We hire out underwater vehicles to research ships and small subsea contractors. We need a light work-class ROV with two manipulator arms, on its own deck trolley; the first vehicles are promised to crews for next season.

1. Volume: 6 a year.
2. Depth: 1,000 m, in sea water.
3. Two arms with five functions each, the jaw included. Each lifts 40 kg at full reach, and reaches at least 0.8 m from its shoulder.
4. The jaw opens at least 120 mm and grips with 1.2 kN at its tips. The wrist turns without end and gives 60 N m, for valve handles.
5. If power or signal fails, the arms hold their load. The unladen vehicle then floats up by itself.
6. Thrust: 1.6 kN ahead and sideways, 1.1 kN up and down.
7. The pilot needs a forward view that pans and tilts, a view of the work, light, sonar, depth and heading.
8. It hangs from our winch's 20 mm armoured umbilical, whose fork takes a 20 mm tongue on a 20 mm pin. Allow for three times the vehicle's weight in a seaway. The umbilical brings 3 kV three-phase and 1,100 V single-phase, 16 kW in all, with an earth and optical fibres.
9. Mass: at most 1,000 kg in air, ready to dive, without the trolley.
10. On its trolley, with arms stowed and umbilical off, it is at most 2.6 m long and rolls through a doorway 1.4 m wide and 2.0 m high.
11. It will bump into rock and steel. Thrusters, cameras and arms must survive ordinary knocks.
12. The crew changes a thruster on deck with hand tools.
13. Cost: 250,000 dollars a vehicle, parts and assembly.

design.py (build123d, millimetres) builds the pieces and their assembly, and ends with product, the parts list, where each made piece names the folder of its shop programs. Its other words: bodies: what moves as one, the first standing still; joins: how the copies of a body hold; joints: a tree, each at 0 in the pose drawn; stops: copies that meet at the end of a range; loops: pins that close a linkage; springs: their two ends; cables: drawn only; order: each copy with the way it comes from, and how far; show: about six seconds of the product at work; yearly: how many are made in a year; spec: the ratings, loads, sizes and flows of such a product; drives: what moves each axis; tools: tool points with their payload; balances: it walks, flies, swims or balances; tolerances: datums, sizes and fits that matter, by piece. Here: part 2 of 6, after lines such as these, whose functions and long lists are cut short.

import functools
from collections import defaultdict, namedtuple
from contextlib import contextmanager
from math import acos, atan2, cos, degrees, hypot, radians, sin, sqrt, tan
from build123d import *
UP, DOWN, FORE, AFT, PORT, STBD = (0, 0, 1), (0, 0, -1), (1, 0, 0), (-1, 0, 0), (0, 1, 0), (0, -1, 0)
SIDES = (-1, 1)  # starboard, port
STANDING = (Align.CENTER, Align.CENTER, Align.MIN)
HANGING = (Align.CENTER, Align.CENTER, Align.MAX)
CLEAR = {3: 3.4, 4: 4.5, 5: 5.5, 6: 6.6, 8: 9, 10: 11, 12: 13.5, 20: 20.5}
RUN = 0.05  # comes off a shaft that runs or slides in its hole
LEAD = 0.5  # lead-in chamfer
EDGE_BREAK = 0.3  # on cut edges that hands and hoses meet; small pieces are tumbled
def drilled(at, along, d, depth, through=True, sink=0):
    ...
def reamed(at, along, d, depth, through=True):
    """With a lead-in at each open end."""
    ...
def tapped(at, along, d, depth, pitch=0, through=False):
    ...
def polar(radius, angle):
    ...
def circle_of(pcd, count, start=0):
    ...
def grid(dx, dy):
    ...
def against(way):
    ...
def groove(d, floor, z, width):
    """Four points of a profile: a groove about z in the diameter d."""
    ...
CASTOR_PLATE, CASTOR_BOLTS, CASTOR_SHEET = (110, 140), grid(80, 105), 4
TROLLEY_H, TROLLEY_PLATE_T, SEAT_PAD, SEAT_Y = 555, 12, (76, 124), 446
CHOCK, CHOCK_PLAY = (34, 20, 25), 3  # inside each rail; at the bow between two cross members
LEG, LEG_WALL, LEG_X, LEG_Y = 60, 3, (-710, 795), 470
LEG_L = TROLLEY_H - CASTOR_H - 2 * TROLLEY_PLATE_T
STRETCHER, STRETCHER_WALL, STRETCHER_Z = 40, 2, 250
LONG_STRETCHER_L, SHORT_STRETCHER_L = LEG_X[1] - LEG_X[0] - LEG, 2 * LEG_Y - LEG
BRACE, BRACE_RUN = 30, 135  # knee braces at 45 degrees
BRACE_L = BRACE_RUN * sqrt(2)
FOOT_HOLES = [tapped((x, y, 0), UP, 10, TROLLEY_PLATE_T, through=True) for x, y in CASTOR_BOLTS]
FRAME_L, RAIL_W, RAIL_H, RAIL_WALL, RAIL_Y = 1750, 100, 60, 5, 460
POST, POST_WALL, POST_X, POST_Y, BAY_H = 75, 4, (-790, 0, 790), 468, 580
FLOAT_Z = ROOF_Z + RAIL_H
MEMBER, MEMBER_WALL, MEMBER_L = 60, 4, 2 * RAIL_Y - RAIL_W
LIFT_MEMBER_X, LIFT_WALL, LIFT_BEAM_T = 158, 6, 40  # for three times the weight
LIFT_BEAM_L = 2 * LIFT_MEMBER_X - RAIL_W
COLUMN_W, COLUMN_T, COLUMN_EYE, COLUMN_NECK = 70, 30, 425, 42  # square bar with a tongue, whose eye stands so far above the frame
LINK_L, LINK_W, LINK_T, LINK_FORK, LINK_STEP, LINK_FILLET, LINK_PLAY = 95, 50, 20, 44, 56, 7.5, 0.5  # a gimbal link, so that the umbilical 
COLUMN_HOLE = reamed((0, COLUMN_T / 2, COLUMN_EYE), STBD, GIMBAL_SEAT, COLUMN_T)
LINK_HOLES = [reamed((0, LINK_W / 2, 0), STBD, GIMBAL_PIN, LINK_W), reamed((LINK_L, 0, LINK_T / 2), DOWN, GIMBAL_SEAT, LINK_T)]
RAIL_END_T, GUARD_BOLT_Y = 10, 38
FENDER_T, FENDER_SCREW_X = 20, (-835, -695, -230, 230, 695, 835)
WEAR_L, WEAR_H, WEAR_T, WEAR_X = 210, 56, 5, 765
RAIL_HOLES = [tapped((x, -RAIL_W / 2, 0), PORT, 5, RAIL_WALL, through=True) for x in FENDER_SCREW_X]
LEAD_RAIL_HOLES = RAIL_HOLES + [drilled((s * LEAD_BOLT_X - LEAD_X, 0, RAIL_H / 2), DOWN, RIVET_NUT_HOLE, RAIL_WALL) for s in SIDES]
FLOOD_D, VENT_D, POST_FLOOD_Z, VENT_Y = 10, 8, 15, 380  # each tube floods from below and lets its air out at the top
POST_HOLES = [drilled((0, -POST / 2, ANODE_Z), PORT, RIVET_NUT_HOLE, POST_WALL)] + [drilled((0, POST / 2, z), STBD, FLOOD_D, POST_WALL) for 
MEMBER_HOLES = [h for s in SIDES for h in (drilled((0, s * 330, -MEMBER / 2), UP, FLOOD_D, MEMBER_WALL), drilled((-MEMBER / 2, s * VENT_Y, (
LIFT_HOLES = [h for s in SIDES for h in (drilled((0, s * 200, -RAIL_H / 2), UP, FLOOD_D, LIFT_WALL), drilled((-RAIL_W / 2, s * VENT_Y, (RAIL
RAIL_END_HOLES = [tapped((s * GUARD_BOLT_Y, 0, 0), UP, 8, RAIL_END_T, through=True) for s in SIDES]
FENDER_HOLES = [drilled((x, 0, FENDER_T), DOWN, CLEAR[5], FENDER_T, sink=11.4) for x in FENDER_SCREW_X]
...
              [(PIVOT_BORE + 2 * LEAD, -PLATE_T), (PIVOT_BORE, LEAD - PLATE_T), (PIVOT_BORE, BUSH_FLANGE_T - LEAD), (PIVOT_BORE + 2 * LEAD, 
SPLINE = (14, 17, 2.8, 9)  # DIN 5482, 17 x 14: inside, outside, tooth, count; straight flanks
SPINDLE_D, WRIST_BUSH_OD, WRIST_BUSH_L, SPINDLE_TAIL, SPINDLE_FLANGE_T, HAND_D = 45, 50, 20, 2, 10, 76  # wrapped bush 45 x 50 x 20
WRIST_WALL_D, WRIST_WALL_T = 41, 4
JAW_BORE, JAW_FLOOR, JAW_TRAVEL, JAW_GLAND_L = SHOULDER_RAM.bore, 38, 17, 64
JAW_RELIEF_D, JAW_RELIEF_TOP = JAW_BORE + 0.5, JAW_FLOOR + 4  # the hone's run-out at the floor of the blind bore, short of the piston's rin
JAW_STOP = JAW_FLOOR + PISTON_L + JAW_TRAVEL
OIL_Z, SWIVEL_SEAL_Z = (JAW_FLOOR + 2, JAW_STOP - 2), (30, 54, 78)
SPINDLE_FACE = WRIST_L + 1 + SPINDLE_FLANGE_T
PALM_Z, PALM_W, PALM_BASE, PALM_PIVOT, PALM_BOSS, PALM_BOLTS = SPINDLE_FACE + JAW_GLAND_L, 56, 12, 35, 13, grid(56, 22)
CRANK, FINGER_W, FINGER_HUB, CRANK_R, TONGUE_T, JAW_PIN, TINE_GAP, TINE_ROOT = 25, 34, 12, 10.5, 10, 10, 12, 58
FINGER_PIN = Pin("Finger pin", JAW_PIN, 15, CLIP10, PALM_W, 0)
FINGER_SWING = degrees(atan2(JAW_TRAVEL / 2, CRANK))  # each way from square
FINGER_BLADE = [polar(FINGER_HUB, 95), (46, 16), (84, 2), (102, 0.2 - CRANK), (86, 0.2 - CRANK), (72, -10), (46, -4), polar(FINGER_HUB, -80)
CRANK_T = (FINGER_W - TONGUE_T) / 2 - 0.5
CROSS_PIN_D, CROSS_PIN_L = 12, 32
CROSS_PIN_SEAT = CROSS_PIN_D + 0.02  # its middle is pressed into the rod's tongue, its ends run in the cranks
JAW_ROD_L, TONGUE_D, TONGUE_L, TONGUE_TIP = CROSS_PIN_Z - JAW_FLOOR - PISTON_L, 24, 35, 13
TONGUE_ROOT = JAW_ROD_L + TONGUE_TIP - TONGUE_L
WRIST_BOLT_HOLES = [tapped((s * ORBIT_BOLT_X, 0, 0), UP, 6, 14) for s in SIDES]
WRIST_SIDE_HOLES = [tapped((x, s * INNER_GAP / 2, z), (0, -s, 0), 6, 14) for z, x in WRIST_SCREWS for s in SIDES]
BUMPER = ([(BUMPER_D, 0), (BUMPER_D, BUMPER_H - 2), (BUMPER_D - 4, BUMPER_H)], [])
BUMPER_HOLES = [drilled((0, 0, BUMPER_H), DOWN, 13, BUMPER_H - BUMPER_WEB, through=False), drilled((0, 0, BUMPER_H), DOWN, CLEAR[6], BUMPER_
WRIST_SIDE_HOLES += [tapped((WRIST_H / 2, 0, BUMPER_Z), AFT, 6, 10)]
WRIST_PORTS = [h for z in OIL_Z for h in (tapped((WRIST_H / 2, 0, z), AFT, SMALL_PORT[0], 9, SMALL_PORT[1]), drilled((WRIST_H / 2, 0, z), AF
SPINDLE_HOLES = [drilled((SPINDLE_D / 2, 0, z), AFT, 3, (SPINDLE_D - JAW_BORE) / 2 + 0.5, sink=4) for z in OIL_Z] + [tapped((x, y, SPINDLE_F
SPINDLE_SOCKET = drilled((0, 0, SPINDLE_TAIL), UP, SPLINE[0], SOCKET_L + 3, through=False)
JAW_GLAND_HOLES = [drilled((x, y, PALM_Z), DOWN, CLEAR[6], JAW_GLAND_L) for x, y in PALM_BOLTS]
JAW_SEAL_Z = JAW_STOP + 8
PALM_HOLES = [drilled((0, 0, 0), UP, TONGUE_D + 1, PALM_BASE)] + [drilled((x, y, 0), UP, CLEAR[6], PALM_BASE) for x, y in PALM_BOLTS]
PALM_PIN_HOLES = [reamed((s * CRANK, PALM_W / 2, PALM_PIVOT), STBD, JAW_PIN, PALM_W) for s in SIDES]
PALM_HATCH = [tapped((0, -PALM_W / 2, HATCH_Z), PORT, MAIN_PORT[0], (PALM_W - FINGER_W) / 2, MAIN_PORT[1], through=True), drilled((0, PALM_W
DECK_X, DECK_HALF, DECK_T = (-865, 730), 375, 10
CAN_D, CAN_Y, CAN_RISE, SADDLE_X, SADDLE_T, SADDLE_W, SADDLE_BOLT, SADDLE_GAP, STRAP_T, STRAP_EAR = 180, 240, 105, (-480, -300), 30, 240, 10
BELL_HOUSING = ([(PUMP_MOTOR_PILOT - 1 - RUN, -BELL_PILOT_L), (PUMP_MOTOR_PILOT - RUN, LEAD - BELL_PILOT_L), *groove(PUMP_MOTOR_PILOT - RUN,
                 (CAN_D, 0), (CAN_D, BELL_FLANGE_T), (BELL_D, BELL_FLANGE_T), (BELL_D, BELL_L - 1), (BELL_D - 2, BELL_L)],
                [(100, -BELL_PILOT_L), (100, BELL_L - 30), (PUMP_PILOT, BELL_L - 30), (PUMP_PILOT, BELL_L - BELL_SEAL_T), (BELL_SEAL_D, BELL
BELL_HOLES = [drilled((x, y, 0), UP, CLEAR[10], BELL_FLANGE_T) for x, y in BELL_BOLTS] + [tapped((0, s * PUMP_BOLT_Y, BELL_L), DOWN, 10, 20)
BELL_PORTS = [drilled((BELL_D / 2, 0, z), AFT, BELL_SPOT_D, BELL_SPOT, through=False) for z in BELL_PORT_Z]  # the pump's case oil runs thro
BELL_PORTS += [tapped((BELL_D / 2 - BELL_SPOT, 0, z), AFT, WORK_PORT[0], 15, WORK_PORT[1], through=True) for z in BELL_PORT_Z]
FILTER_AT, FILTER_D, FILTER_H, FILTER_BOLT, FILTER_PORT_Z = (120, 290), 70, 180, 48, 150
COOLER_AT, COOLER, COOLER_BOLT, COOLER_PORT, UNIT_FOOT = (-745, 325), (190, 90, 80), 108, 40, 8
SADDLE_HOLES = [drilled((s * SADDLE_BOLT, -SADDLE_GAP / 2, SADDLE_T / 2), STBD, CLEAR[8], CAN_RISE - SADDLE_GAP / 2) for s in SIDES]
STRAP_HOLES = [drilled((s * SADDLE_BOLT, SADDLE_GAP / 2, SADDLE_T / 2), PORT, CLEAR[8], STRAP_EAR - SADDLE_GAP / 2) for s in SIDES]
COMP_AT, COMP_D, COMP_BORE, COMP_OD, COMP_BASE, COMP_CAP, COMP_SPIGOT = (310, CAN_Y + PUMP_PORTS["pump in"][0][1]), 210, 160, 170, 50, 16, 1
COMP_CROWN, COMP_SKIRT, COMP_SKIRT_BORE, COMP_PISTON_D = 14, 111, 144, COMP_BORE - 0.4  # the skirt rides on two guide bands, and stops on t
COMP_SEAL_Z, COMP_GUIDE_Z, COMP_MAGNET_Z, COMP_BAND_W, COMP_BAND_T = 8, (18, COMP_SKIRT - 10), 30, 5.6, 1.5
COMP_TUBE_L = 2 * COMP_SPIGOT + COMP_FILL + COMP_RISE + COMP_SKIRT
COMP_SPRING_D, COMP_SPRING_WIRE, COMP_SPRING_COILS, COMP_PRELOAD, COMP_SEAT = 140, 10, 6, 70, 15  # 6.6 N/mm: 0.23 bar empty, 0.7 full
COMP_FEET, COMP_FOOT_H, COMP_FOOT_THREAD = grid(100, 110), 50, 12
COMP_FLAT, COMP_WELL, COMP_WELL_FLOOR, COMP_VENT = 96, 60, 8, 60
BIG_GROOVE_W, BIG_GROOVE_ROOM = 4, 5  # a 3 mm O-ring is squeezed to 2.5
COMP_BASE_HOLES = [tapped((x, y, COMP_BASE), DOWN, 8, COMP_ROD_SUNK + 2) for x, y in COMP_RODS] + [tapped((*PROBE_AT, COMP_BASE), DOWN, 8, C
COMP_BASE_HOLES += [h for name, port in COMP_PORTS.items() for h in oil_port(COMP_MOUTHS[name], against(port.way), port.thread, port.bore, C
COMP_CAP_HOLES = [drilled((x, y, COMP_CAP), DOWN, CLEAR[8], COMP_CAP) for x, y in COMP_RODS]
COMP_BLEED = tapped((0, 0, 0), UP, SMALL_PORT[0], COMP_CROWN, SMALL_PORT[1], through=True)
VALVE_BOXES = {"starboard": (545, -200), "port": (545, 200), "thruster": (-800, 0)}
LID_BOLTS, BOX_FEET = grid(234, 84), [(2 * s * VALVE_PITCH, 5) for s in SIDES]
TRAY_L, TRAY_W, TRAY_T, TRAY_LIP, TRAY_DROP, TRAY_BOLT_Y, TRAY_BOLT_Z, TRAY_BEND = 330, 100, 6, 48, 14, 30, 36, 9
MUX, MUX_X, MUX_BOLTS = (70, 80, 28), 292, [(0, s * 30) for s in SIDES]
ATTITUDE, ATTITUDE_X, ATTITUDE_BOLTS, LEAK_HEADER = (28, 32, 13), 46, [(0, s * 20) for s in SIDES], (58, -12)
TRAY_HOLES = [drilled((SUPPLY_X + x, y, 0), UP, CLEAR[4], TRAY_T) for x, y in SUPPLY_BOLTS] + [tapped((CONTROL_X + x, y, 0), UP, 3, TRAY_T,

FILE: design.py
TRAY_HOLES += [drilled((MUX_X + x, y, 0), UP, CLEAR[4], TRAY_T) for x, y in MUX_BOLTS] + [drilled((0, s * TRAY_BOLT_Y, TRAY_BOLT_Z), FORE, CLEAR[5], TRAY_T) for s in SIDES]
TRAY_HOLES += [tapped((ATTITUDE_X + x, y, 0), UP, 3, TRAY_T, through=True) for x, y in ATTITUDE_BOLTS]

JB_L, JB_W, JB_H, JB_WALL, JB_BEND, JB_BASE_T, JB_PLATE_T, JB_RIM, JB_LID_T = 260, 190, 160, 5, 8, 15, 12, 26, 12
JB_SEAL, JB_SEAL_CORD, JB_SEAL_DEPTH, JB_BOLT_OUT = (268, 198, 16), 3, 2.3, 17  # the middle of the O-ring's groove: length, width, corner; the lid bears metal on metal
POWER_CABLE, SIGNAL_CABLE = 14, 8
JB_FEET, JB_GLAND_Y, JB_GLAND_Z, GLAND_THREAD, JB_EARTH = grid(330, 150), 45, 121, (20, 1.5), (-30, -75)
JB_BOLTS = [(x, s * (JB_W / 2 + JB_BOLT_OUT)) for x in range(-128, 129, 64) for s in SIDES] + [(s * (JB_L / 2 + JB_BOLT_OUT), y) for y in (-64, 0, 64) for s in SIDES]
SPLICE, SPLICE_Y, SPLICE_BOLT = (80, 22, 50), 76, 48
TRANSFORMER, TRANSFORMER_BOLTS, TERMINAL_BOLT_Y = (130, 120, 100), grid(156, 90), 50
JB_BASE_HOLES = [tapped((x, y, JB_BASE_T), DOWN, 4, 9) for x, y in [*TRANSFORMER_BOLTS, JB_EARTH, *[(s * SPLICE_BOLT, SPLICE_Y) for s in SIDES]]]  # blind, so that no oil gets out
JB_BASE_HOLES += [drilled((x, y, JB_BASE_T), DOWN, CLEAR[8], JB_BASE_T) for x, y in JB_FEET]
JB_WALL_HOLES = [drilled((JB_L / 2, s * JB_GLAND_Y, JB_GLAND_Z), AFT, CLEAR[20], JB_WALL) for s in SIDES]
JB_LID_HOLES = [drilled((x, y, 0), UP, CLEAR[6], JB_LID_T) for x, y in JB_BOLTS] + [tapped((0, 0, 0), UP, WORK_PORT[0], JB_LID_T, WORK_PORT[1], through=True)]  # bleed plug
JB_RIM_HOLES = [tapped((x, y, 0), UP, 6, JB_PLATE_T, through=True) for x, y in JB_BOLTS]

DECK_THREADS = [(x, s * CAN_Y + t * SADDLE_BOLT) for x in SADDLE_X for s in SIDES for t in SIDES] + JB_FEET + [(FILTER_AT[0] + s * FILTER_BOLT, FILTER_AT[1]) for s in SIDES]
DECK_THREADS += [(COOLER_AT[0] + s * COOLER_BOLT, COOLER_AT[1]) for s in SIDES]
DECK_BOLTS = [(cx - y, cy + x) for cx, cy in VALVE_BOXES.values() for x, y in BOX_FEET] + [(COMP_AT[0] + x, s * COMP_AT[1] + y) for s in SIDES for x, y in COMP_FEET]
DECK_HOLES = [tapped((x, y, 0), UP, 8, DECK_T, through=True) for x, y in DECK_THREADS] + [drilled((x, y, 0), UP, CLEAR[8], DECK_T) for x, y in DECK_BOLTS]
JET_WINDOW = 260  # under each vertical thruster
DECK_WINDOWS = [(0, 0, 240, 130), (-655, 0, 150, 190), (650, 0, 110, 180), (-690, 210, 220, 130), (-690, -240, 220, 200), (-60, 240, 210, 200), (0, -240, 330, 200)]  # x, y, length, width
DECK_WINDOWS += [(x, s * y, l, w) for s in SIDES for x, y, l, w in ((-390, 255, 120, 170), (450, 255, 110, 170), (650, 240, 110, 200))]


# ================================================================ features that many pieces share


def far_mouths(holes):
    """The lead-ins where reamed holes come out."""
    return [drilled(tuple(Vector(h.at) + Vector(h.along) * h.depth), against(h.along), h.d, LEAD, sink=h.sink) for h in holes if h.kind == "ream" and h.through and h.sink]


def make_holes(holes):
    """Drills, reams and taps the part that is being built. A blind thread has three pitches of core hole below it."""
    alike = defaultdict(list)
    for hole in [*holes, *far_mouths(holes)]:
        alike[hole.d, hole.depth, hole.pitch * (not hole.through), hole.sink].append(Plane(hole.at, z_dir=hole.along))
    for (d, depth, pitch, sink), mouths in alike.items():
        with Locations(*mouths):
            Cylinder(d / 2, depth, align=STANDING, mode=Mode.SUBTRACT)
            if pitch:
                Cylinder(round(d - pitch, 1) / 2, depth + 3 * pitch, align=STANDING, mode=Mode.SUBTRACT)
            if sink:
                Cone(sink / 2, 0, sink / 2, align=STANDING, mode=Mode.SUBTRACT)


def lead_in(d, z, along):
    """Chamfers the mouth of a bore on the axis of the part that is being built."""
    with Locations(Plane((0, 0, z), z_dir=along)):
        Cone(d / 2 + LEAD, d / 2 - LEAD, 2 * LEAD, align=STANDING, mode=Mode.SUBTRACT)


def half_section(outside, inside):
    """The sketch of a turned piece. Both lists run up z as (diameter, z); a third number is the radius of an arc to that point."""
    inside = inside or [(0, outside[0][1]), (0, outside[-1][1])]
    with BuildSketch(Plane.XZ) as section:
        with BuildLine():
            ring = outside + inside[::-1] + outside[:1]
            for a, b in zip(ring, ring[1:]):
                start, end = (a[0] / 2, a[1]), (b[0] / 2, b[1])
                if len(b) > 2:
                    RadiusArc(start, end, -b[2])
                elif start != end:
                    Line(start, end)
        make_face()
    return section.sketch


def turned(profile, holes=()):
    with BuildPart() as piece:
        revolve(half_section(*profile), Axis.Z)
        make_holes(holes)
    return piece.part


def box_section(plane, width, height, wall, length, holes=()):
    """A length of box section, centred on the plane."""
    with BuildPart() as piece:
        with BuildSketch(plane):
            Rectangle(width, height)
            Rectangle(width - 2 * wall, height - 2 * wall, mode=Mode.SUBTRACT)
        extrude(amount=length / 2, both=True)
        make_holes(holes)
    return piece.part


def plate(length, width, thickness, corner, holes=(), plain=()):
    """A plate on z = 0 with round corners; plain holes are (x, y, diameter)."""
    with BuildPart() as piece:
        with BuildSketch():
            RectangleRounded(length, width, corner)
            for x, y, d in plain:
                with Locations((x, y)):
                    Circle(d / 2, mode=Mode.SUBTRACT)
        extrude(amount=thickness)
        make_holes(holes)
    return piece.part


def belt(a, ra, b, rb):
    """The four corners between two circles' outer tangents."""
    way = degrees(atan2(b[1] - a[1], b[0] - a[0]))
    span = hypot(b[0] - a[0], b[1] - a[1])
    side = degrees(atan2(sqrt(span**2 - (ra - rb) ** 2), ra - rb))
    return [(p[0] + polar(r, way + s * side)[0], p[1] + polar(r, way + s * side)[1]) for p, r, s in ((a, ra, -1), (b, rb, -1), (b, rb, 1), (a, ra, 1))]


def add_lobes(*lobes):
    """Adds circles (centre, radius) to the sketch that is being drawn, each joined to the next by its tangents."""
    for centre, r in lobes:
        with Locations(centre):
            Circle(r)
    for first, second in zip(lobes, lobes[1:]):
        Polygon(*belt(*first, *second), align=None)


def hollow_corners(sketch):
    """The corners of a sketch at which a cutter can't follow."""
    face = sketch.face()
    inside = lambda v: sum(face.is_inside((v.X + x, v.Y + y, 0)) for x, y in circle_of(0.4, 24, 4))
    return [v for v in sketch.vertices() if inside(v) > 13]


# ================================================================ trolley


def make_trolley_leg():
    return box_section(Plane.XY.offset(LEG_L / 2), LEG, LEG, LEG_WALL, LEG_L)


def make_long_stretcher():
    return box_section(Plane.YZ, STRETCHER, STRETCHER, STRETCHER_WALL, LONG_STRETCHER_L)


def make_short_stretcher():
    return box_section(Plane.YZ, STRETCHER, STRETCHER, STRETCHER_WALL, SHORT_STRETCHER_L)


def make_knee_brace():
    with BuildPart() as brace:
        add(box_section(Plane.YZ, BRACE, BRACE, STRETCHER_WALL, BRACE_L + 2 * BRACE))
        for s in SIDES:  # mitres
            split(bisect_by=Plane((s * BRACE_L / 2, 0, 0), z_dir=(-s, -1, 0)))
    return brace.part


def make_castor_foot():
    return plate(*CASTOR_PLATE, TROLLEY_PLATE_T, 10, FOOT_HOLES, [(0, 0, 12)])  # the middle hole vents the leg


def make_seat_pad():
    return plate(*SEAT_PAD, TROLLEY_PLATE_T, 5)


def make_seat_chock():
    with BuildPart() as chock:
        Box(*CHOCK, align=STANDING)
    return chock.part


# ================================================================ frame


def side_rail(holes):
    with BuildPart() as rail:
        add(box_section(Plane.YZ, RAIL_W, RAIL_H, RAIL_WALL, FRAME_L, holes))
        rims = rail.edges().group_by(Axis.X)
        chamfer(rims[0] + rims[-1], EDGE_BREAK)  # the stern end stays open
    return rail.part


def make_rail():
    return side_rail(RAIL_HOLES)


def make_ballast_rail():
    return side_rail(LEAD_RAIL_HOLES)


def make_post():
    return box_section(Plane.XY.offset(BAY_H / 2), POST, POST, POST_WALL, BAY_H, POST_HOLES)


def make_cross_member():
    return box_section(Plane.XZ, MEMBER, MEMBER, MEMBER_WALL, MEMBER_L, MEMBER_HOLES)


def make_lift_member():
    return box_section(Plane.XZ, RAIL_W, RAIL_H, LIFT_WALL, MEMBER_L, LIFT_HOLES)


def make_lift_beam():
    with BuildPart() as beam:
        Box(LIFT_BEAM_L, RAIL_W, LIFT_BEAM_T, align=HANGING)
    return beam.part


def make_lift_column():
    with BuildPart() as column:
        Box(COLUMN_W, COLUMN_W, COLUMN_EYE - COLUMN_NECK, align=STANDING)
        with BuildSketch(Plane.XZ):
            Rectangle(COLUMN_W, COLUMN_EYE, align=(Align.CENTER, Align.MIN))
            with Locations((0, COLUMN_EYE)):
                Circle(COLUMN_W / 2)
        extrude(amount=COLUMN_T / 2, both=True)
        fillet([e for e in column.edges().filter_by(Axis.X) if abs(e.center().Y) < COLUMN_W / 2 - 1], LINK_FILLET)
        make_holes([COLUMN_HOLE])
    return column.part


def make_lift_link():
    half = LINK_W / 2
    with BuildPart() as link:
        with BuildSketch():  # a fork at x = 0 for the column
            with Locations((-half, 0)):
                Rectangle(LINK_L + half, LINK_W, align=(Align.MIN, Align.CENTER))
            with Locations((LINK_L, 0)):
                Circle(half)
            RectangleRounded(2 * LINK_FORK, COLUMN_T + LINK_PLAY, LINK_FILLET, mode=Mode.SUBTRACT)
        extrude(amount=half, both=True)
        with BuildSketch(Plane.XZ) as side:  # a tongue for the termination
            Circle(half)
            Rectangle(LINK_STEP, LINK_W, align=(Align.MIN, Align.CENTER))
            Rectangle(LINK_L + LINK_W, LINK_T, align=(Align.MIN, Align.CENTER))
            fillet(hollow_corners(side.sketch_local), LINK_FILLET)
        extrude(amount=LINK_W, both=True, mode=Mode.INTERSECT)
        make_holes(LINK_HOLES)
    return link.part


def make_thruster_beam():
    with BuildPart() as beam:
        with BuildSketch():
            Rectangle(BEAM_W, MEMBER_L)
            with Locations((-WELL_X - THRUSTER_X[0] - BEAM_AHEAD, 0)):
                Circle(NOZZLE_OD / 2 + 10, mode=Mode.SUBTRACT)  # at the stern it clears the vertical thruster
        extrude(amount=BEAM_T)
        make_holes(BEAM_HOLES)
    return beam.part


def make_hanger_plate():
    with BuildPart() as hanger:
        with BuildSketch() as outline:
            top = FLOAT_Z - VERTICAL_Z - 10
            Polygon((-RING_PAD_W / 2, -RING_L / 2), (RING_PAD_W / 2, -RING_L / 2), (RING_PAD_W / 2 + 15, top), (-RING_PAD_W / 2 - 15, top), align=None)
            fillet(outline.vertices(), 8)
            with Locations(*[(s * HANGER_BOLT, 0) for s in SIDES]):
                Circle(CLEAR[10] / 2, mode=Mode.SUBTRACT)
        extrude(amount=HANGER_PLATE_T)
    return hanger.part


def make_hanger_rib():
    with BuildPart() as rib:  # from the corner between hanger plate and lift member
        with BuildSketch():
            Polygon((RIB_TOE, 0), (RIB_W, 0), (RIB_W, RIB_TOE), (RIB_TOE, RIB_L), (0, RIB_L), (0, RIB_TOE), align=None)
        extrude(amount=RIB_T)
    return rib.part


def make_rail_end():
    return plate(RAIL_W, RAIL_H, RAIL_END_T, 1, RAIL_END_HOLES, [(0, 0, 20)])  # the middle hole floods the rail


def make_deck():
    with BuildPart() as deck:
        with BuildSketch():
            with Locations((sum(DECK_X) / 2, 0)):
                RectangleRounded(DECK_X[1] - DECK_X[0], 2 * DECK_HALF, 15)
            for x, y, length, width in DECK_WINDOWS:
                with Locations((x, y)):
                    RectangleRounded(length, width, 30, mode=Mode.SUBTRACT)
            with Locations(*[(s * WELL_X, 0) for s in SIDES]):
                Circle(JET_WINDOW / 2, mode=Mode.SUBTRACT)
        extrude(amount=DECK_T)
        make_holes(DECK_HOLES)
    return deck.part


def make_arm_pad():
    with BuildPart() as pad:
        with BuildSketch():
            with Locations((FRAME_L / 2 - ARM_X - PAD_L / 2, sum(BASE_Y) / 2)):
                RectangleRounded(PAD_L, PAD_W, 8)
            with Locations((YAW_ANCHOR[0] + 22, YAW_ANCHOR[1])):
                SlotCenterToCenter(44, 36, mode=Mode.SUBTRACT)  # room for the anchor pin's circlip
        extrude(amount=PAD_T)
        make_holes(PAD_HOLES)
    return pad.part


def make_bow_shelf():
    with BuildPart() as shelf:
        with BuildSketch() as outline:
            with Locations((FRAME_L / 2 + SHELF_L / 2, 0)):
                Rectangle(SHELF_L, SHELF_W)
            fillet(outline.vertices().group_by(Axis.X)[-1], 25)
        extrude(amount=SHELF_T)
        make_holes(SHELF_HOLES)
    return shelf.part


def make_sonar_hoop():
    with BuildPart() as hoop:
        with BuildLine() as path:
            FilletPolyline((0, -HOOP_SPAN / 2, 0), (0, -HOOP_SPAN / 2, HOOP_H), (0, HOOP_SPAN / 2, HOOP_H), (0, HOOP_SPAN / 2, 0), radius=HOOP_R)
        with BuildSketch(Plane((0, -HOOP_SPAN / 2, 0))):
            Circle(HOOP_ROD / 2)
        sweep(path=path.wire())
    return hoop.part


def make_hoop_tie():
    with BuildPart() as tie:
        Cylinder(HOOP_ROD / 2, 2 * HOOP_X - HOOP_ROD)
    return tie.part


def make_fender():
    with BuildPart() as fender:
        Box(FRAME_L, RAIL_H, FENDER_T, align=STANDING)
        make_holes(FENDER_HOLES)
    return fender.part


def make_wear_plate():
    return plate(WEAR_L, WEAR_H, WEAR_T, 4, WEAR_HOLES)


# ================================================================ float


@functools.cache
def float_body(inset):
    """The float, or with an inset the room inside its skin."""
    with BuildPart() as body:
        with BuildSketch(Plane.XY.offset(inset)) as plan:
            half = [(FLOAT_STERN, FLOAT_HALF), *FLOAT_BOW]
            Polygon(*[(x, -y) for x, y in half], *half[::-1], align=None)
            fillet(plan.vertices(), FLOAT_CORNER_R)
            if inset:
                offset(amount=-inset)
        extrude(amount=FLOAT_H - 2 * inset)
        with BuildSketch(Plane.XZ) as side:  # the top falls toward the stern
            fall, top = SLOPE_DROP / (SLOPE_X - FLOAT_STERN), FLOAT_H - inset
            Polygon((-FRAME_L, 0), (FRAME_L, 0), (FRAME_L, top), (SLOPE_X, top), (-FRAME_L, top - fall * (FRAME_L + SLOPE_X)), align=None)
            fillet(side.vertices().sort_by_distance((SLOPE_X, top, 0))[0], 300 - inset)
        extrude(amount=FRAME_L, both=True, mode=Mode.INTERSECT)
        rim = lambda edge: edge.bounding_box().size.Z < FLOAT_H / 2 and edge.bounding_box().size.Y < 1.8 * FLOAT_HALF
        fillet(body.edges().filter_by(rim), FLOAT_EDGE_R - inset)
        ties, flare = [(x, s * TIE_Y) for x in THRUSTER_X for s in SIDES], FLOAT_H * tan(radians(WELL_DRAFT))
        wells = [(-WELL_X, 0, WELL_D), (0, 0, LIFT_WELL_D), (WELL_X, 0, WELL_D), *[(x, y, TIE_HOLE) for x, y in ties]]
        cores = [((x, y, FLOAT_PARTING), way, d) for x, y, d in wells for way in (UP, DOWN)] + [((x, y, TIE_SEAT - inset), UP, TIE_RECESS) for x, y in ties]
        for at, way, d in cores:
            with Locations(Plane(at, x_dir=FORE, z_dir=way)):
                Cone(d / 2 + inset, d / 2 + inset + flare, FLOAT_H, align=STANDING, mode=Mode.SUBTRACT)
        walls = [f for f in body.faces().filter_by(GeomType.CONE) if len(f.seams)]
        mouths = [e for f in walls for e in f.edges() if e.bounding_box().size.Z < TIE_RECESS / 4 and abs(e.position_at(0).Z - FLOAT_PARTING) > 1]
        floors = [e for e in mouths if abs(e.position_at(0).Z - TIE_SEAT + inset) < 0.1 and e.radius > TIE_RECESS / 2 - 1]
        fillet([e for e in mouths if e not in floors], WELL_EDGE_R - inset)
        fillet([e for e in body.edges().filter_by(GeomType.CIRCLE) if abs(e.radius - TIE_RECESS / 2 - inset) < 0.1 and abs(e.position_at(0).Z - TIE_SEAT + inset) < 0.1], RECESS_R + inset)
    return body.part


def make_float_skin():
    with BuildPart() as skin:
        add(float_body(0))
        add(float_body(SKIN), mode=Mode.SUBTRACT)
        make_holes(FILL_HOLES)
    return skin.part


def make_float_core():
    return float_body(SKIN + 1.2)  # it shrinks a little as it cures


# ================================================================ guard


def guard_tube(length, holes=()):
    with BuildPart() as tube:
        with BuildSketch(Plane.YZ):
            Circle(TUBE_D / 2)
            Circle(TUBE_D / 2 - TUBE_WALL, mode=Mode.SUBTRACT)
        extrude(amount=length)
        make_holes(holes)
    return tube.part


def coped_tube(size):
    """A tube along x, coped to a like tube along z at x = 0 and, if it has two coped ends, at its span."""
    with BuildPart() as tube:
        with Locations((COPE_EAR, 0, 0)):
            add(guard_tube(size.span - size.ends * COPE_EAR))
        with Locations(*[(k * size.span, 0, 0) for k in range(size.ends)]):
            Cylinder(TUBE_D / 2, 2 * TUBE_D, mode=Mode.SUBTRACT)
        make_holes(tube_vent(size))
    return tube.part


def tube_vent(size):
    """Through both walls near each end, crosswise, so that it floods however it lies."""
    first, second = TUBE_D / 2 + 15, size.span - 15 - TUBE_D / 2 * (size.ends - 1)
    return [drilled((first, 0, -TUBE_D / 2), UP, GUARD_VENT, TUBE_D), drilled((second, -TUBE_D / 2, 0), PORT, GUARD_VENT, TUBE_D)]


def make_guard_post():
    return guard_tube(GUARD_POST_L)


def make_guard_cap():
    return ring(FLOOD_D, GUARD_CAP_D, GUARD_CAP_T)


def make_guard_top():
    return guard_tube(GUARD_TOP_L, GUARD_TOP_HOLES)


def make_guard_nose():
    return guard_tube(GUARD_NOSE_L)


def make_guard_sill():
    return coped_tube(GUARD_SILL)


def make_guard_strut():
    return coped_tube(GUARD_STRUT)


def make_guard_bar():
    return coped_tube(GUARD_BAR)


def make_camera_hoop():
    """From the axis of the guard's lower bar, to which its ends are coped."""
    half = CAMERA_HOOP_SPAN / 2
    with BuildPart() as hoop:
        with BuildLine() as path:
            FilletPolyline((0, -half, 0), (0, -half, CAMERA_HOOP_L), (0, half, CAMERA_HOOP_L), (0, half, 0), radius=CAMERA_HOOP_R)
        with BuildSketch(Plane((0, -half, 0))):
            Circle(CAMERA_HOOP_ROD / 2)
        sweep(path=path.wire())
        Cylinder(TUBE_D / 2, 2 * CAMERA_HOOP_SPAN, rotation=(90, 0, 0), mode=Mode.SUBTRACT)
    return hoop.part


def make_guard_stub():
    return coped_tube(GUARD_STUB)


def make_guard_flange():
    return plate(RAIL_W, RAIL_H, GUARD_FLANGE_T, 6, plain=[(s * GUARD_BOLT_Y, 0, CLEAR[8]) for s in SIDES])


def make_guard_stay():
    with BuildPart() as stay:
        with BuildSketch():
            with Locations((STAY_L / 2, 0)):
                RectangleRounded(STAY_L + 30, STAY_W, 6)
            with Locations(*STAY_HOLES):
                Circle(CLEAR[8] / 2, mode=Mode.SUBTRACT)
        extrude(amount=STAY_T)
    return stay.part


def make_rail_lug():
    with BuildPart() as lug:
        with BuildSketch() as outline:
            with Locations((0, -LUG_DROP)):
                Rectangle(LUG_W, LUG_DROP + LUG_W / 2, align=(Align.CENTER, Align.MIN))
            fillet(outline.vertices().group_by(Axis.Y)[-1], 12)
        extrude(amount=LUG_T)
        make_holes(LUG_HOLES)
    return lug.part


def make_post_lug():
    with BuildPart() as lug:
        with BuildSketch() as outline:
            with Locations((POST_LUG_REACH, 0)):
                Rectangle(POST_LUG_REACH + 24, LUG_W + 10, align=(Align.MAX, Align.CENTER))
            fillet(outline.vertices().group_by(Axis.X)[0], 12)
        extrude(amount=POST_LUG_T)
        make_holes(POST_LUG_HOLES)
    return lug.part


# ================================================================ thruster


def make_nozzle():
    return turned(NOZZLE, NOZZLE_HOLES)


def make_nozzle_rim():
    return turned(([(RIM_OD, 0), (RIM_OD, RIM_T)], [(RIM_ID, 0), (RIM_ID, RIM_T)]), RIM_HOLES)


def make_strut_ring():
    with BuildPart() as ring:
        with BuildSketch() as outline:
            Circle(NOZZLE_OD / 2)
            Rectangle(RING_PAD, RING_PAD_W, align=(Align.MIN, Align.CENTER))
            Circle(RING_ID / 2, mode=Mode.SUBTRACT)
            Circle(RING_HUB / 2)
            with PolarLocations((RING_ID + RING_HUB) / 4, 3):
                Rectangle((RING_ID - RING_HUB) / 2 + 6, STRUT_T)
            fillet(hollow_corners(outline.sketch_local), RING_FILLET)
        extrude(amount=RING_L)
        fillet([e for window in ring.faces().sort_by(Axis.Z)[-1].inner_wires() for e in window.edges()], INLET_R)
        Hole(HOUSING_D / 2)
        Cylinder(RING_SEAT / 2, RING_SEAT_L, align=STANDING, mode=Mode.SUBTRACT)  # it centres the nozzle
        for mouth in RING_LEADS:
            lead_in(*mouth)
        make_holes(RING_HOLES + RING_PAD_HOLES)
    return ring.part


def make_bearing_housing():
    return turned(BEARING_HOUSING, BEARING_HOUSING_HOLES)


def make_bearing_spacer():
    return turned(SPACER)


def make_propeller_shaft():
    with BuildPart() as shaft:
        revolve(half_section(*PROP_SHAFT), Axis.Z)
        make_holes(PROP_SHAFT_HOLES)
        with Locations((0, 0, SHAFT_TOP)):  # the keyway of the motor's shaft
            Box(MOTOR_KEYWAY, MOTOR_KEY, MOTOR_SHAFT_L, align=(Align.MIN, Align.CENTER, Align.MAX), mode=Mode.SUBTRACT)
        with BuildSketch(Plane((PROP_SEAT / 2 - KEY_SUNK, 0, KEY_Z), x_dir=UP, z_dir=FORE)):
            SlotOverall(KEY_L, KEY_W)
        extrude(amount=KEY_W, mode=Mode.SUBTRACT)
    return shaft.part

def make_propeller_hub():
    with BuildPart() as hub:
        add_hexagon((0, 0, 0), UP, HUB_FLATS, HUB_L)
        make_holes([HUB_HOLE])
        Box(PROP_SEAT / 2 + KEY_PROUD, KEY_W, HUB_L, align=(Align.MIN, Align.CENTER, Align.MIN), mode=Mode.SUBTRACT)
    return hub.part


def make_left_propeller():
    with BuildPart() as blade:
        for radius, chord, thickness in BLADE:
            with BuildSketch(Plane.YZ.offset(radius)):
                Ellipse(chord / 2, thickness / 2, rotation=-degrees(atan2(PROP_PITCH, 6.283 * radius)))
        loft()
        Cylinder(PROP_D / 2, PROP_L, mode=Mode.INTERSECT, rotation=(0, 0, 180))
    with BuildPart() as wheel:
        Cylinder(PROP_HUB / 2, PROP_L, rotation=(0, 0, 45))
        with PolarLocations(0, BLADES):
            add(blade.part)
        Hole(SPINNER_SPIGOT_D / 2)
        add_hexagon((0, 0, PROP_L / 2), DOWN, HUB_FLATS + HUB_PLAY, HUB_L, Mode.SUBTRACT)
    return wheel.part


def make_right_propeller():
    with BuildPart() as wheel:
        add(make_left_propeller())
        mirror(about=Plane.XZ, mode=Mode.REPLACE)
    return wheel.part


def make_spinner():
    return turned(SPINNER, SPINNER_HOLES)


def make_thruster_hanger():
    with BuildPart() as hanger:  # about the thruster's axis, with x upward
        with Locations((RING_ID / 2, 0, 0)):
            Box(HANGER_L, RING_PAD_W, HANGER_T, align=(Align.MIN, Align.CENTER, Align.MIN))
        make_holes(HANGER_HOLES)
    return hanger.part


# ================================================================ cylinders


def barrel_length(ram):
    return 2 * SPIGOT + PISTON_L + ram.stroke


def dead_length(ram):
    """From pin to pin, less the stroke."""
    return CAP_L + 2 * SPIGOT + PISTON_L + GLAND_L + ROD_OUT + ram.eye.length


def barrel_profile(ram):
    length, mouth, thread = barrel_length(ram), ram.bore + SEAL_ROOM, ram.bore + THREAD_OVER
    end = [(mouth + 0.6, 0), (mouth, LEAD), (mouth, GROOVE_W), (thread, GROOVE_W), (thread, BARREL_THREAD_L), (thread - BARREL_PITCH, BARREL_THREAD_L), (thread - BARREL_PITCH, BARREL_THREAD_L + 2.5), (ram.bore, BARREL_THREAD_L + 4)]
    return [(ram.od, 0), (ram.od, length)], end + [(d, length - z) for d, z in end[::-1]]


def spigot(ram):
    """From the shoulder outward: the O-ring's groove, which is also the thread's relief, and the thread."""
    return [(ram.bore, 0), (ram.bore, GROOVE_W), (ram.bore + THREAD_OVER, GROOVE_W), (ram.bore + THREAD_OVER, SPIGOT - 1), (ram.bore + 1, SPIGOT)]


def cap_d(ram):
    return max(ram.od, EYE_D)


def cap_profile(ram):
    neck = [(EYE_D, EYE_FLAT - 3), (cap_d(ram), EYE_FLAT)] if ram.od > EYE_D else []
    return [(0, -EYE_D / 2), (EYE_D, 0, EYE_D / 2), *neck, (cap_d(ram), CAP_L), *[(d, CAP_L + z) for d, z in spigot(ram)]], []


def cap_holes(ram):
    mouth = (cap_d(ram) / 2, 0, CAP_PORT_Z)
    return [drilled((0, 0, CAP_L + SPIGOT), DOWN, 6, CAP_L + SPIGOT - CAP_PORT_Z + 3, through=False), tapped(mouth, AFT, SMALL_PORT[0], 8, SMALL_PORT[1]), drilled(mouth, AFT, 4, cap_d(ram) / 2)]


def rod_mouth(face):
    """The inside of a gland toward the sea: the groove of the rod's seal, and the wiper's seat."""
    return [*groove(ROD_D, ROD_SEAL_OD, face - ROD_SEAL_SUNK, ROD_SEAL_W + 0.5), (ROD_D, face - WIPER_W), (ROD_SEAL_OD, face - WIPER_W), (ROD_SEAL_OD, face - LEAD), (ROD_SEAL_OD + 2 * LEAD, face)]


def gland_profile(ram):
    outside = [(d, -z) for d, z in spigot(ram)[::-1]] + [(cap_d(ram), 0), (cap_d(ram), GLAND_L - 2), (cap_d(ram) - 4, GLAND_L)]
    return outside, [(OIL_RECESS, -SPIGOT), (OIL_RECESS, 1 - SPIGOT), (ROD_D + 2 * LEAD, 1 - SPIGOT), (ROD_D, 1 + LEAD - SPIGOT), *rod_mouth(GLAND_L)]


def gland_holes(ram):
    port = tapped((cap_d(ram) / 2, 0, GLAND_PORT_Z), AFT, SMALL_PORT[0], (cap_d(ram) - ROD_D) / 2 + 1.5, SMALL_PORT[1], through=True)
    return [port, drilled((-cap_d(ram) / 2, 0, GLAND_PORT_Z), FORE, 4, 3.5, through=False)]  # the second is for a hook spanner


def rod_gland(ram):
    with BuildPart() as gland:
        revolve(half_section(*gland_profile(ram)), Axis.Z)
        make_holes(gland_holes(ram))
        with Locations((0, 0, GLAND_PORT_Z)):
            Box(OIL_SLOT_TO, OIL_SLOT_W, SPIGOT + GLAND_PORT_Z, align=(Align.MIN, Align.CENTER, Align.MAX), mode=Mode.SUBTRACT)
    return gland.part


def piston_profile(ram):
    d = ram.bore - 2 * RUN
    return [(d - 1, 0), (d, LEAD), *groove(d, ram.bore - GLIDE_ROOM, PISTON_L / 2, GLIDE_W), (d, PISTON_L - LEAD), (d - 1, PISTON_L)], [(0, 0), (0, PISTON_L - ROD_RELIEF), (RELIEF_SEAT, PISTON_L - ROD_RELIEF), (RELIEF_SEAT, PISTON_L - LEAD), (RELIEF_SEAT + 1, PISTON_L)]


PISTON_HOLES = [tapped((0, 0, PISTON_L), DOWN, ROD_THREAD, PISTON_L, ROD_PITCH, through=True), *[drilled((s * 9, 0, 0), UP, 3, 3.5, through=False) for s in SIDES]]  # two for a pin spanner
ROD_END = [(ROD_THREAD - 2, -ROD_THREAD_L), (ROD_THREAD, 1 - ROD_THREAD_L), (ROD_THREAD, -ROD_RELIEF), (ROD_THREAD - 2, -ROD_RELIEF), (ROD_THREAD - 2, 0), (ROD_D - 1, 0), (ROD_D - RUN, 1)]


def eye_profile(eye):
    return [(0, -eye.d / 2), (eye.d, 0, eye.d / 2), (eye.d, 4), (22, eye.length)], []


def eye_hole(eye):
    return reamed((0, EYE_W / 2, 0), STBD, eye.bore, EYE_W)


def eye_thread(eye):
    return tapped((0, 0, eye.length), DOWN, ROD_THREAD, eye.length - 9, ROD_PITCH, through=True)


def rod_length(ram):
    return ram.stroke + SPIGOT + GLAND_L + ROD_OUT


def rod_profile(ram):
    return ROD_END + [(d, rod_length(ram) - z) for d, z in ROD_END[::-1]], []


def eyed(profile, holes, eye=SMALL_EYE, flats=EYE_FLAT):
    """A turned piece whose ball end is flattened and bored to an eye."""
    with BuildPart() as piece:
        revolve(half_section(*profile), Axis.Z)
        for s in SIDES:
            with Locations((0, s * (EYE_W + eye.d) / 2, flats)):
                Box(2 * eye.d, eye.d, 2 * eye.d, align=HANGING, mode=Mode.SUBTRACT)
        make_holes([eye_hole(eye), *holes])
    return piece.part


def rod_eye(eye):
    return eyed(eye_profile(eye), [eye_thread(eye)], eye, eye.length + 1)


def make_yaw_barrel():
    return turned(barrel_profile(YAW_RAM))


def make_shoulder_barrel():
    return turned(barrel_profile(SHOULDER_RAM))


def make_elbow_barrel():
    return turned(barrel_profile(ELBOW_RAM))


def make_small_cap():
    return eyed(cap_profile(ELBOW_RAM), cap_holes(ELBOW_RAM))


def make_large_cap():
    return eyed(cap_profile(SHOULDER_RAM), cap_holes(SHOULDER_RAM))


def make_small_gland():
    return rod_gland(ELBOW_RAM)


def make_large_gland():
    return rod_gland(SHOULDER_RAM)


def make_small_piston():
    return turned(piston_profile(ELBOW_RAM), PISTON_HOLES)


def make_large_piston():
    return turned(piston_profile(SHOULDER_RAM), PISTON_HOLES)


def make_short_rod():
    return turned(rod_profile(YAW_RAM))


def make_long_rod():
    return turned(rod_profile(ELBOW_RAM))


def make_rod_eye():
    return rod_eye(SMALL_EYE)


def make_lift_eye():
    return rod_eye(LARGE_EYE)


# ================================================================ arm


def pin_profile(pin):
    d, seat, grip = pin.d - RUN, pin.d + PIN_TIGHT, pin.grip + pin.play
    end = grip + CLIP_SLOT + PIN_TAIL
    return [(pin.head - 2, -PIN_HEAD_T), (pin.head, 1 - PIN_HEAD_T), (pin.head, 0), (seat, 0), (seat, PIN_SEAT_L), (d, PIN_SEAT_L), *groove(d, pin.clip[0], grip + CLIP_SLOT / 2, CLIP_SLOT), (d, end - LEAD), (d - 1, end)], []


def sleeve_length(sleeve):
    return (sleeve.gap - EYE_W) / 2 - END_PLAY


def sleeve_profile(sleeve):
    """From the eye outward; it is pushed onto the end of the eye's bush."""
    length, seat, bore, pilot = sleeve_length(sleeve), sleeve.eye.bore, sleeve.eye.pin + 0.2, (LONG_BUSH_L - EYE_W) / 2 + 0.5
    od = sleeve.eye.pin + 2 * SLEEVE_WALL
    return [(od, 0), (od, length - 1), (od - 2, length)], [(seat + 2 * LEAD, 0), (seat, LEAD), (seat, pilot), (bore, pilot), (bore, length - 1), (bore + 2, length)]


def make_long_pin():
    return turned(pin_profile(LONG_PIN))


def make_short_pin():
    return turned(pin_profile(SHORT_PIN))


def make_lift_pin():
    return turned(pin_profile(LIFT_PIN))


def make_finger_pin():
    return turned(pin_profile(FINGER_PIN))


def make_long_sleeve():
    return turned(sleeve_profile(LONG_SLEEVE))


def make_short_sleeve():
    return turned(sleeve_profile(SHORT_SLEEVE))


def make_lift_sleeve():
    return turned(sleeve_profile(LIFT_SLEEVE))


def make_pivot_bush():
    return turned(PIVOT_BUSH)


def make_base_plate():
    with BuildPart() as base:
        with BuildSketch() as outline:
            Polygon((BASE_REAR, BASE_Y[0]), (WEB_END, BASE_Y[0]), (0, -BASE_NOSE_R), (0, BASE_NOSE_R), (-110, BASE_NOSE_R), (-215, BASE_Y[1]), (BASE_REAR, BASE_Y[1]), align=None)
            fillet([v for v in outline.vertices() if v.X < -1], 8)
            Circle(BASE_NOSE_R)
        extrude(amount=BASE_T)
        make_holes(BASE_HOLES)
    return base.part


def make_base_web():
    with BuildPart() as web:
        with Locations((BASE_REAR + WEB_L / 2, 0, 0)):
            Box(WEB_L, WEB_T, GAP)
        make_holes(WEB_HOLES)
    return web.part


def make_base_block():
    with BuildPart() as block:
        with Locations((0, BASE_Y[1] - BLOCK_L / 2, 0)):
            Box(WEB_T, BLOCK_L, GAP)
        make_holes(BLOCK_HOLES)
    return block.part


def make_knuckle():
    with BuildPart() as knuckle:
        with BuildSketch() as outline:
            add_lobes(((0, 0), KNUCKLE_R), ((0, YAW_LEVER), EAR_R))
            Polygon(polar(KNUCKLE_R, -106.4), (CHEEK_REAR - 8, -INNER_GAP / 2), (KNUCKLE_FRONT, -INNER_GAP / 2), (KNUCKLE_FRONT, INNER_GAP / 2), (0, INNER_GAP / 2), align=None)
            fillet([v for v in hollow_corners(outline.sketch_local) if v.Y > 0], KNUCKLE_FILLET)
        extrude(amount=INNER_W / 2, both=True)
        for end, floor in FORK_STEPS:  # the fork for the yaw cylinder
            with BuildSketch(Plane((end - KNUCKLE_FRONT, floor, 0), x_dir=FORE, z_dir=PORT)):
                SlotOverall(2 * KNUCKLE_FRONT, FORK_W)
            extrude(amount=YAW_LEVER + EAR_R, mode=Mode.SUBTRACT)
        make_holes(KNUCKLE_HOLES + KNUCKLE_SCREW_HOLES)
    return knuckle.part


def make_cheek():
    with BuildPart() as cheek:
        with BuildSketch() as outline:
            lug, heel = (SHOULDER_X + SHOULDER_LUG[0], SHOULDER_LUG[1]), INNER_W / 2 - 8
            lobes = [((CHEEK_REAR + 12, heel), 8), ((CHEEK_REAR + 12, -heel), 8), (lug, LUG_R), ((SHOULDER_X, 0), PIVOT_R), ((KNUCKLE_FRONT, heel), 8)]
            add_lobes(*lobes, lobes[0])
            Polygon(*[centre for centre, _ in lobes], align=None)
        extrude(amount=PLATE_T)
        make_holes(CHEEK_HOLES)
    return cheek.part


def make_upper_arm_plate():
    with BuildPart() as side:
        with BuildSketch():
            add_lobes(*[(node, NODE_R) for node in NODES + NODES[:1]])
            Polygon(*NODES, align=None)
        extrude(amount=PLATE_T)
        make_holes(UPPER_HOLES)
    return side.part


def make_lattice():
    with BuildPart() as lattice:
        with BuildSketch() as bars:
            for a, b in [*zip(NODES, NODES[1:] + NODES[:1]), (LIFT_NODE, FRONT_KNOT), (FRONT_KNOT, REAR_KNOT), (REAR_KNOT, ELBOW_NODE)]:
                Polygon(*belt(a, LATTICE_BAR / 2, b, LATTICE_BAR / 2), align=None)
            fillet([v for window in bars.face().inner_wires() for v in window.vertices()], 4)
            with Locations(*NODES):
                Circle(LATTICE_BOSS)
            with Locations(*KNOTS):
                Circle(LATTICE_BAR - 3)
            fillet(hollow_corners(bars.sketch_local), 2.5)
        extrude(amount=LATTICE_T)
        make_holes(LATTICE_HOLES)
    return lattice.part


def make_back_plate():
    with BuildPart() as back:
        Box(BACK_L, GAP, BACK_T, align=(Align.MIN, Align.CENTER, Align.CENTER))
        make_holes(BACK_HOLES)
    return back.part


def make_forearm_plate():
    with BuildPart() as side:
        with BuildSketch() as outline:
            top, bottom, end = WRIST_RISE + WRIST_H / 2, WRIST_RISE - WRIST_H / 2, WRIST_X + WRIST_L
            Polygon((0, bottom), (end, bottom), (end, top), (FOREARM_HEEL, top), polar(PIVOT_R, 142), align=None)
            fillet([v for v in outline.vertices() if v.X > 1], 6)
            add_lobes(((0, 0), PIVOT_R), (ELBOW_LUG, LUG_R))
            fillet([v for v in hollow_corners(outline.sketch_local) if v.X > ELBOW_LUG[0]], 25)
        extrude(amount=PLATE_T)
        make_holes(FOREARM_HOLES)
    return side.part


SWIVEL_D, WRIST_BUSH_Z = SPINDLE_D + 0.1, WRIST_L - WRIST_BUSH_L
WRIST_BORES = [(BALL_OD, 0, PILOT_L + BALL_W), (WRIST_WALL_D, 0, PILOT_L + BALL_W + WRIST_WALL_T), (SWIVEL_D, PILOT_L + BALL_W + WRIST_WALL_T, WRIST_L), (WRIST_BUSH_OD, WRIST_BUSH_Z, WRIST_L)]
WRIST_GROOVES = [(SPINDLE_D + GLIDE_ROOM, z - GLIDE_W / 2, z + GLIDE_W / 2) for z in SWIVEL_SEAL_Z] + [(SPINDLE_D + 4, z - 2, z + 2) for z in OIL_Z]
WRIST_LEADS = [(BALL_OD, 0, UP), (WRIST_BUSH_OD, WRIST_L, DOWN), (SWIVEL_D, WRIST_BUSH_Z, DOWN)]


def make_wrist_housing():
    with BuildPart() as housing:
        Box(WRIST_H, INNER_GAP, WRIST_L, align=STANDING)
        for d, start, end in WRIST_BORES + WRIST_GROOVES:
            with Locations((0, 0, start)):
                Cylinder(d / 2, end - start, align=STANDING, mode=Mode.SUBTRACT)
        for mouth in WRIST_LEADS:
            lead_in(*mouth)
        make_holes(WRIST_BOLT_HOLES + WRIST_SIDE_HOLES + WRIST_PORTS)
    return housing.part


def make_wrist_bumper():
    return turned(BUMPER, BUMPER_HOLES)


def spindle_profile():
    d, seat = SPINDLE_D - RUN, PILOT_L + BALL_W
    outside = [(BALL_BORE - 0.6, SPINDLE_TAIL), (BALL_BORE, SPINDLE_TAIL + 0.3), *groove(BALL_BORE, CLIP25[0], PILOT_L - CLIP_SLOT / 2, CLIP_SLOT), (BALL_BORE, seat), (BALL_SHOULDER, seat), (BALL_SHOULDER, seat + 6), (d - 3, seat + 6), (d, seat + 10)]
    outside += [(d, WRIST_L + 1), (HAND_D, WRIST_L + 1), (HAND_D, SPINDLE_FACE)]  # the swivel's seals run on this ground journal
    relief = [(JAW_RELIEF_D, JAW_FLOOR), (JAW_RELIEF_D, JAW_RELIEF_TOP), (JAW_BORE, JAW_RELIEF_TOP)]
    return outside, [(0, SPINDLE_TAIL), (0, JAW_FLOOR), *relief, (JAW_BORE, SPINDLE_FACE - 2), (JAW_BORE + 1.5, SPINDLE_FACE)]


def spline(play=0):
    """The outline of the wrist motor's spline in the hub, or with play on the shaft."""
    inside, outside, tooth, count = SPLINE
    half = (tooth - play) / 2
    flank = [(sqrt((d / 2 - 4 * play) ** 2 - half**2), half) for d in (inside, outside)]
    corners = [(x, -y) for x, y in flank] + flank[::-1]
    return [polar(hypot(x, y), 360 * k / count + degrees(atan2(y, x))) for k in range(count) for x, y in corners]


def make_wrist_spindle():
    with BuildPart() as spindle:
        revolve(half_section(*spindle_profile()), Axis.Z)
        make_holes([SPINDLE_SOCKET, *SPINDLE_HOLES])
        with BuildSketch(Plane.XY.offset(SPINDLE_TAIL)):
            Polygon(*spline(), align=None)
        extrude(amount=SOCKET_L - 1, mode=Mode.SUBTRACT)
    return spindle.part


def jaw_gland_profile():
    d = JAW_BORE - RUN
    outside = [(d - 1, JAW_STOP), (d, JAW_STOP + LEAD), *groove(d, JAW_BORE - 3, JAW_SEAL_Z, GROOVE_W), (d, SPINDLE_FACE), (HAND_D, SPINDLE_FACE), (HAND_D, PALM_Z)]
    return outside, [(ROD_D, JAW_STOP), *rod_mouth(PALM_Z)]


def make_jaw_gland():
    return turned(jaw_gland_profile(), JAW_GLAND_HOLES)


JAW_ROD = (ROD_END + [(ROD_D - RUN, TONGUE_ROOT), (TONGUE_D, TONGUE_ROOT + 8), (TONGUE_D, JAW_ROD_L + TONGUE_TIP - 3), (TONGUE_D - 6, JAW_ROD_L + TONGUE_TIP)], [])
CROSS_PIN_HOLE = reamed((0, TONGUE_T / 2, JAW_ROD_L), STBD, CROSS_PIN_D, TONGUE_T)


def make_jaw_rod():
    with BuildPart() as rod:
        revolve(half_section(*JAW_ROD), Axis.Z)
        for s in SIDES:  # the tongue lies between the fingers' cranks
            with Locations((0, s * (TONGUE_T + ROD_D) / 2, JAW_ROD_L + TONGUE_TIP)):
                Box(2 * ROD_D, ROD_D, TONGUE_L, align=HANGING, mode=Mode.SUBTRACT)
        make_holes([CROSS_PIN_HOLE])
    return rod.part


def cross_pin_profile():
    d = CROSS_PIN_D - RUN
    half = [(CROSS_PIN_SEAT, TONGUE_T / 2), (d, TONGUE_T / 2 + 0.5), (d, CROSS_PIN_L / 2 - 0.5), (d - 1, CROSS_PIN_L / 2)]
    return [(size, -z) for size, z in half[::-1]] + half, []


def make_cross_pin():
    return turned(cross_pin_profile())


def make_palm():
    with BuildPart() as palm:
        with BuildSketch(Plane.XZ) as outline:
            Rectangle(2 * (CRANK + PALM_BOSS), PALM_PIVOT + PALM_BOSS, align=(Align.CENTER, Align.MIN))
            fillet(outline.vertices().group_by(Axis.Y)[-1], PALM_BOSS)
        extrude(amount=PALM_W / 2, both=True)
        with Locations((0, 0, PALM_BASE)):
            Box(2 * HAND_D, FINGER_W + 1, HAND_D, align=STANDING, mode=Mode.SUBTRACT)
        make_holes(PALM_HOLES + PALM_PIN_HOLES + PALM_HATCH)
    return palm.part


CRANK_WAY = -90 - FINGER_SWING  # in the finger's own plane, where x runs toward the tip and y away from the jaw's axis
FINGER_HOLE = reamed((0, 0, FINGER_W), DOWN, JAW_PIN + 0.1, FINGER_W)


def make_finger():
    with BuildPart() as finger:
        with BuildSketch() as blade:
            Polygon(*FINGER_BLADE[::-1], align=None)
            fillet([v for v in blade.vertices() if v.X > FINGER_HUB and v.Y > -20], 20)
            Circle(FINGER_HUB)
            fillet([v for v in hollow_corners(blade.sketch_local) if v.X < 2 * FINGER_HUB], 8)
        extrude(amount=FINGER_W)
        with BuildSketch() as crank:
            add(blade.sketch_local)
            add_lobes(((0, 0), FINGER_HUB), (polar(CRANK + 2, CRANK_WAY), CRANK_R))
            fillet([v for v in hollow_corners(crank.sketch_local) if v.Y < 0], 5.5)
            with Locations(polar(CRANK + 0.75, CRANK_WAY)):
                SlotCenterToCenter(2.5, CROSS_PIN_D + 0.1, rotation=CRANK_WAY, mode=Mode.SUBTRACT)
        extrude(amount=CRANK_T)
        with BuildSketch(Plane((TINE_ROOT + FINGER_W, 0, FINGER_W / 2), x_dir=FORE, z_dir=PORT)):  # two tines
            SlotOverall(2 * FINGER_W, TINE_GAP)
        extrude(amount=FINGER_W, both=True, mode=Mode.SUBTRACT)
        make_holes([FINGER_HOLE])
    return finger.part


# ================================================================ power unit and compensator


def make_bell_housing():
    return turned(BELL_HOUSING, BELL_HOLES + BELL_PORTS)


def make_saddle():
    with BuildPart() as saddle:
        with BuildSketch():
            with Locations((0, -SADDLE_GAP / 2)):
                Rectangle(SADDLE_W, CAN_RISE - SADDLE_GAP / 2, align=(Align.CENTER, Align.MAX))
            Circle(CAN_D / 2, mode=Mode.SUBTRACT)
        extrude(amount=SADDLE_T)
        make_holes(SADDLE_HOLES)
    return saddle.part


def make_saddle_cap():
    with BuildPart() as cap:
        with BuildSketch() as outline:
            Circle(CAN_D / 2 + STRAP_T - 5)
            Rectangle(SADDLE_W, 2 * STRAP_EAR)
            Circle(CAN_D / 2, mode=Mode.SUBTRACT)
            with Locations((0, SADDLE_GAP / 2)):
                Rectangle(SADDLE_W, CAN_D, align=(Align.CENTER, Align.MAX), mode=Mode.SUBTRACT)
            fillet(hollow_corners(outline.sketch_local), 5.5)
        extrude(amount=SADDLE_T)
        make_holes(STRAP_HOLES)
    return cap.part


def sealed_spigot(bore, start, end, seals):
    """A spigot from start up to end that takes 3 mm O-rings."""
    d = bore - 2 * RUN
    return [(d - 2, start), (d, start + 1), *[p for z in seals for p in groove(d, bore - BIG_GROOVE_ROOM, z, BIG_GROOVE_W)], (d, end - 1), (d - 2, end)]


COMP_BASE_PROFILE = ([(COMP_D, 0), (COMP_D, COMP_BASE), (COMP_BORE - 2 * RUN, COMP_BASE), *sealed_spigot(COMP_BORE, COMP_BASE, COMP_BASE + COMP_SPIGOT, [COMP_BASE + COMP_SPIGOT / 2])[2:]],
                     [(0, 0), (0, COMP_WELL_FLOOR), (COMP_WELL, COMP_WELL_FLOOR), (COMP_WELL, COMP_BASE + COMP_SPIGOT)])
COMP_CAP_PROFILE = ([*sealed_spigot(COMP_BORE, -COMP_SPIGOT, 0, [])[:2], (COMP_BORE - 2 * RUN, 0), (COMP_D, 0), (COMP_D, COMP_CAP - 2), (COMP_D - 4, COMP_CAP)],
                    [(COMP_SKIRT_BORE, -COMP_SPIGOT), (COMP_SKIRT_BORE, COMP_SEAT - COMP_SPIGOT), (COMP_VENT, COMP_SEAT - COMP_SPIGOT), (COMP_VENT, COMP_CAP)])
COMP_GROOVES = sorted([(COMP_SEAL_Z, BIG_GROOVE_W, BIG_GROOVE_ROOM), (COMP_MAGNET_Z, COMP_BAND_W, BIG_GROOVE_ROOM), *[(z, COMP_BAND_W, 2 * COMP_BAND_T) for z in COMP_GUIDE_Z]])
COMP_PISTON_PROFILE = ([(COMP_PISTON_D - 2, 0), (COMP_PISTON_D, 1), *[p for z, width, room in COMP_GROOVES for p in groove(COMP_PISTON_D, COMP_BORE - room, z, width)], (COMP_PISTON_D, COMP_SKIRT - 1), (COMP_PISTON_D - 2, COMP_SKIRT)],
                       [(0, 0), (0, COMP_CROWN), (COMP_SKIRT_BORE, COMP_CROWN), (COMP_SKIRT_BORE, COMP_SKIRT)])
COMP_TUBE_PROFILE = ([(COMP_OD, 0), (COMP_OD, COMP_TUBE_L)], [(COMP_BORE + 1.5, 0), (COMP_BORE, 2), (COMP_BORE, COMP_TUBE_L - 2), (COMP_BORE + 1.5, COMP_TUBE_L)])


def make_compensator_base():
    with BuildPart() as base:
        revolve(half_section(*COMP_BASE_PROFILE), Axis.Z)
        for way in (FORE, PORT, AFT, STBD):
            split(bisect_by=Plane(Vector(way) * COMP_FLAT, z_dir=against(way)))
        make_holes(COMP_BASE_HOLES)
    return base.part

def make_compensator_cap():
    return turned(COMP_CAP_PROFILE, COMP_CAP_HOLES)


def make_compensator_piston():
    return turned(COMP_PISTON_PROFILE, [COMP_BLEED])
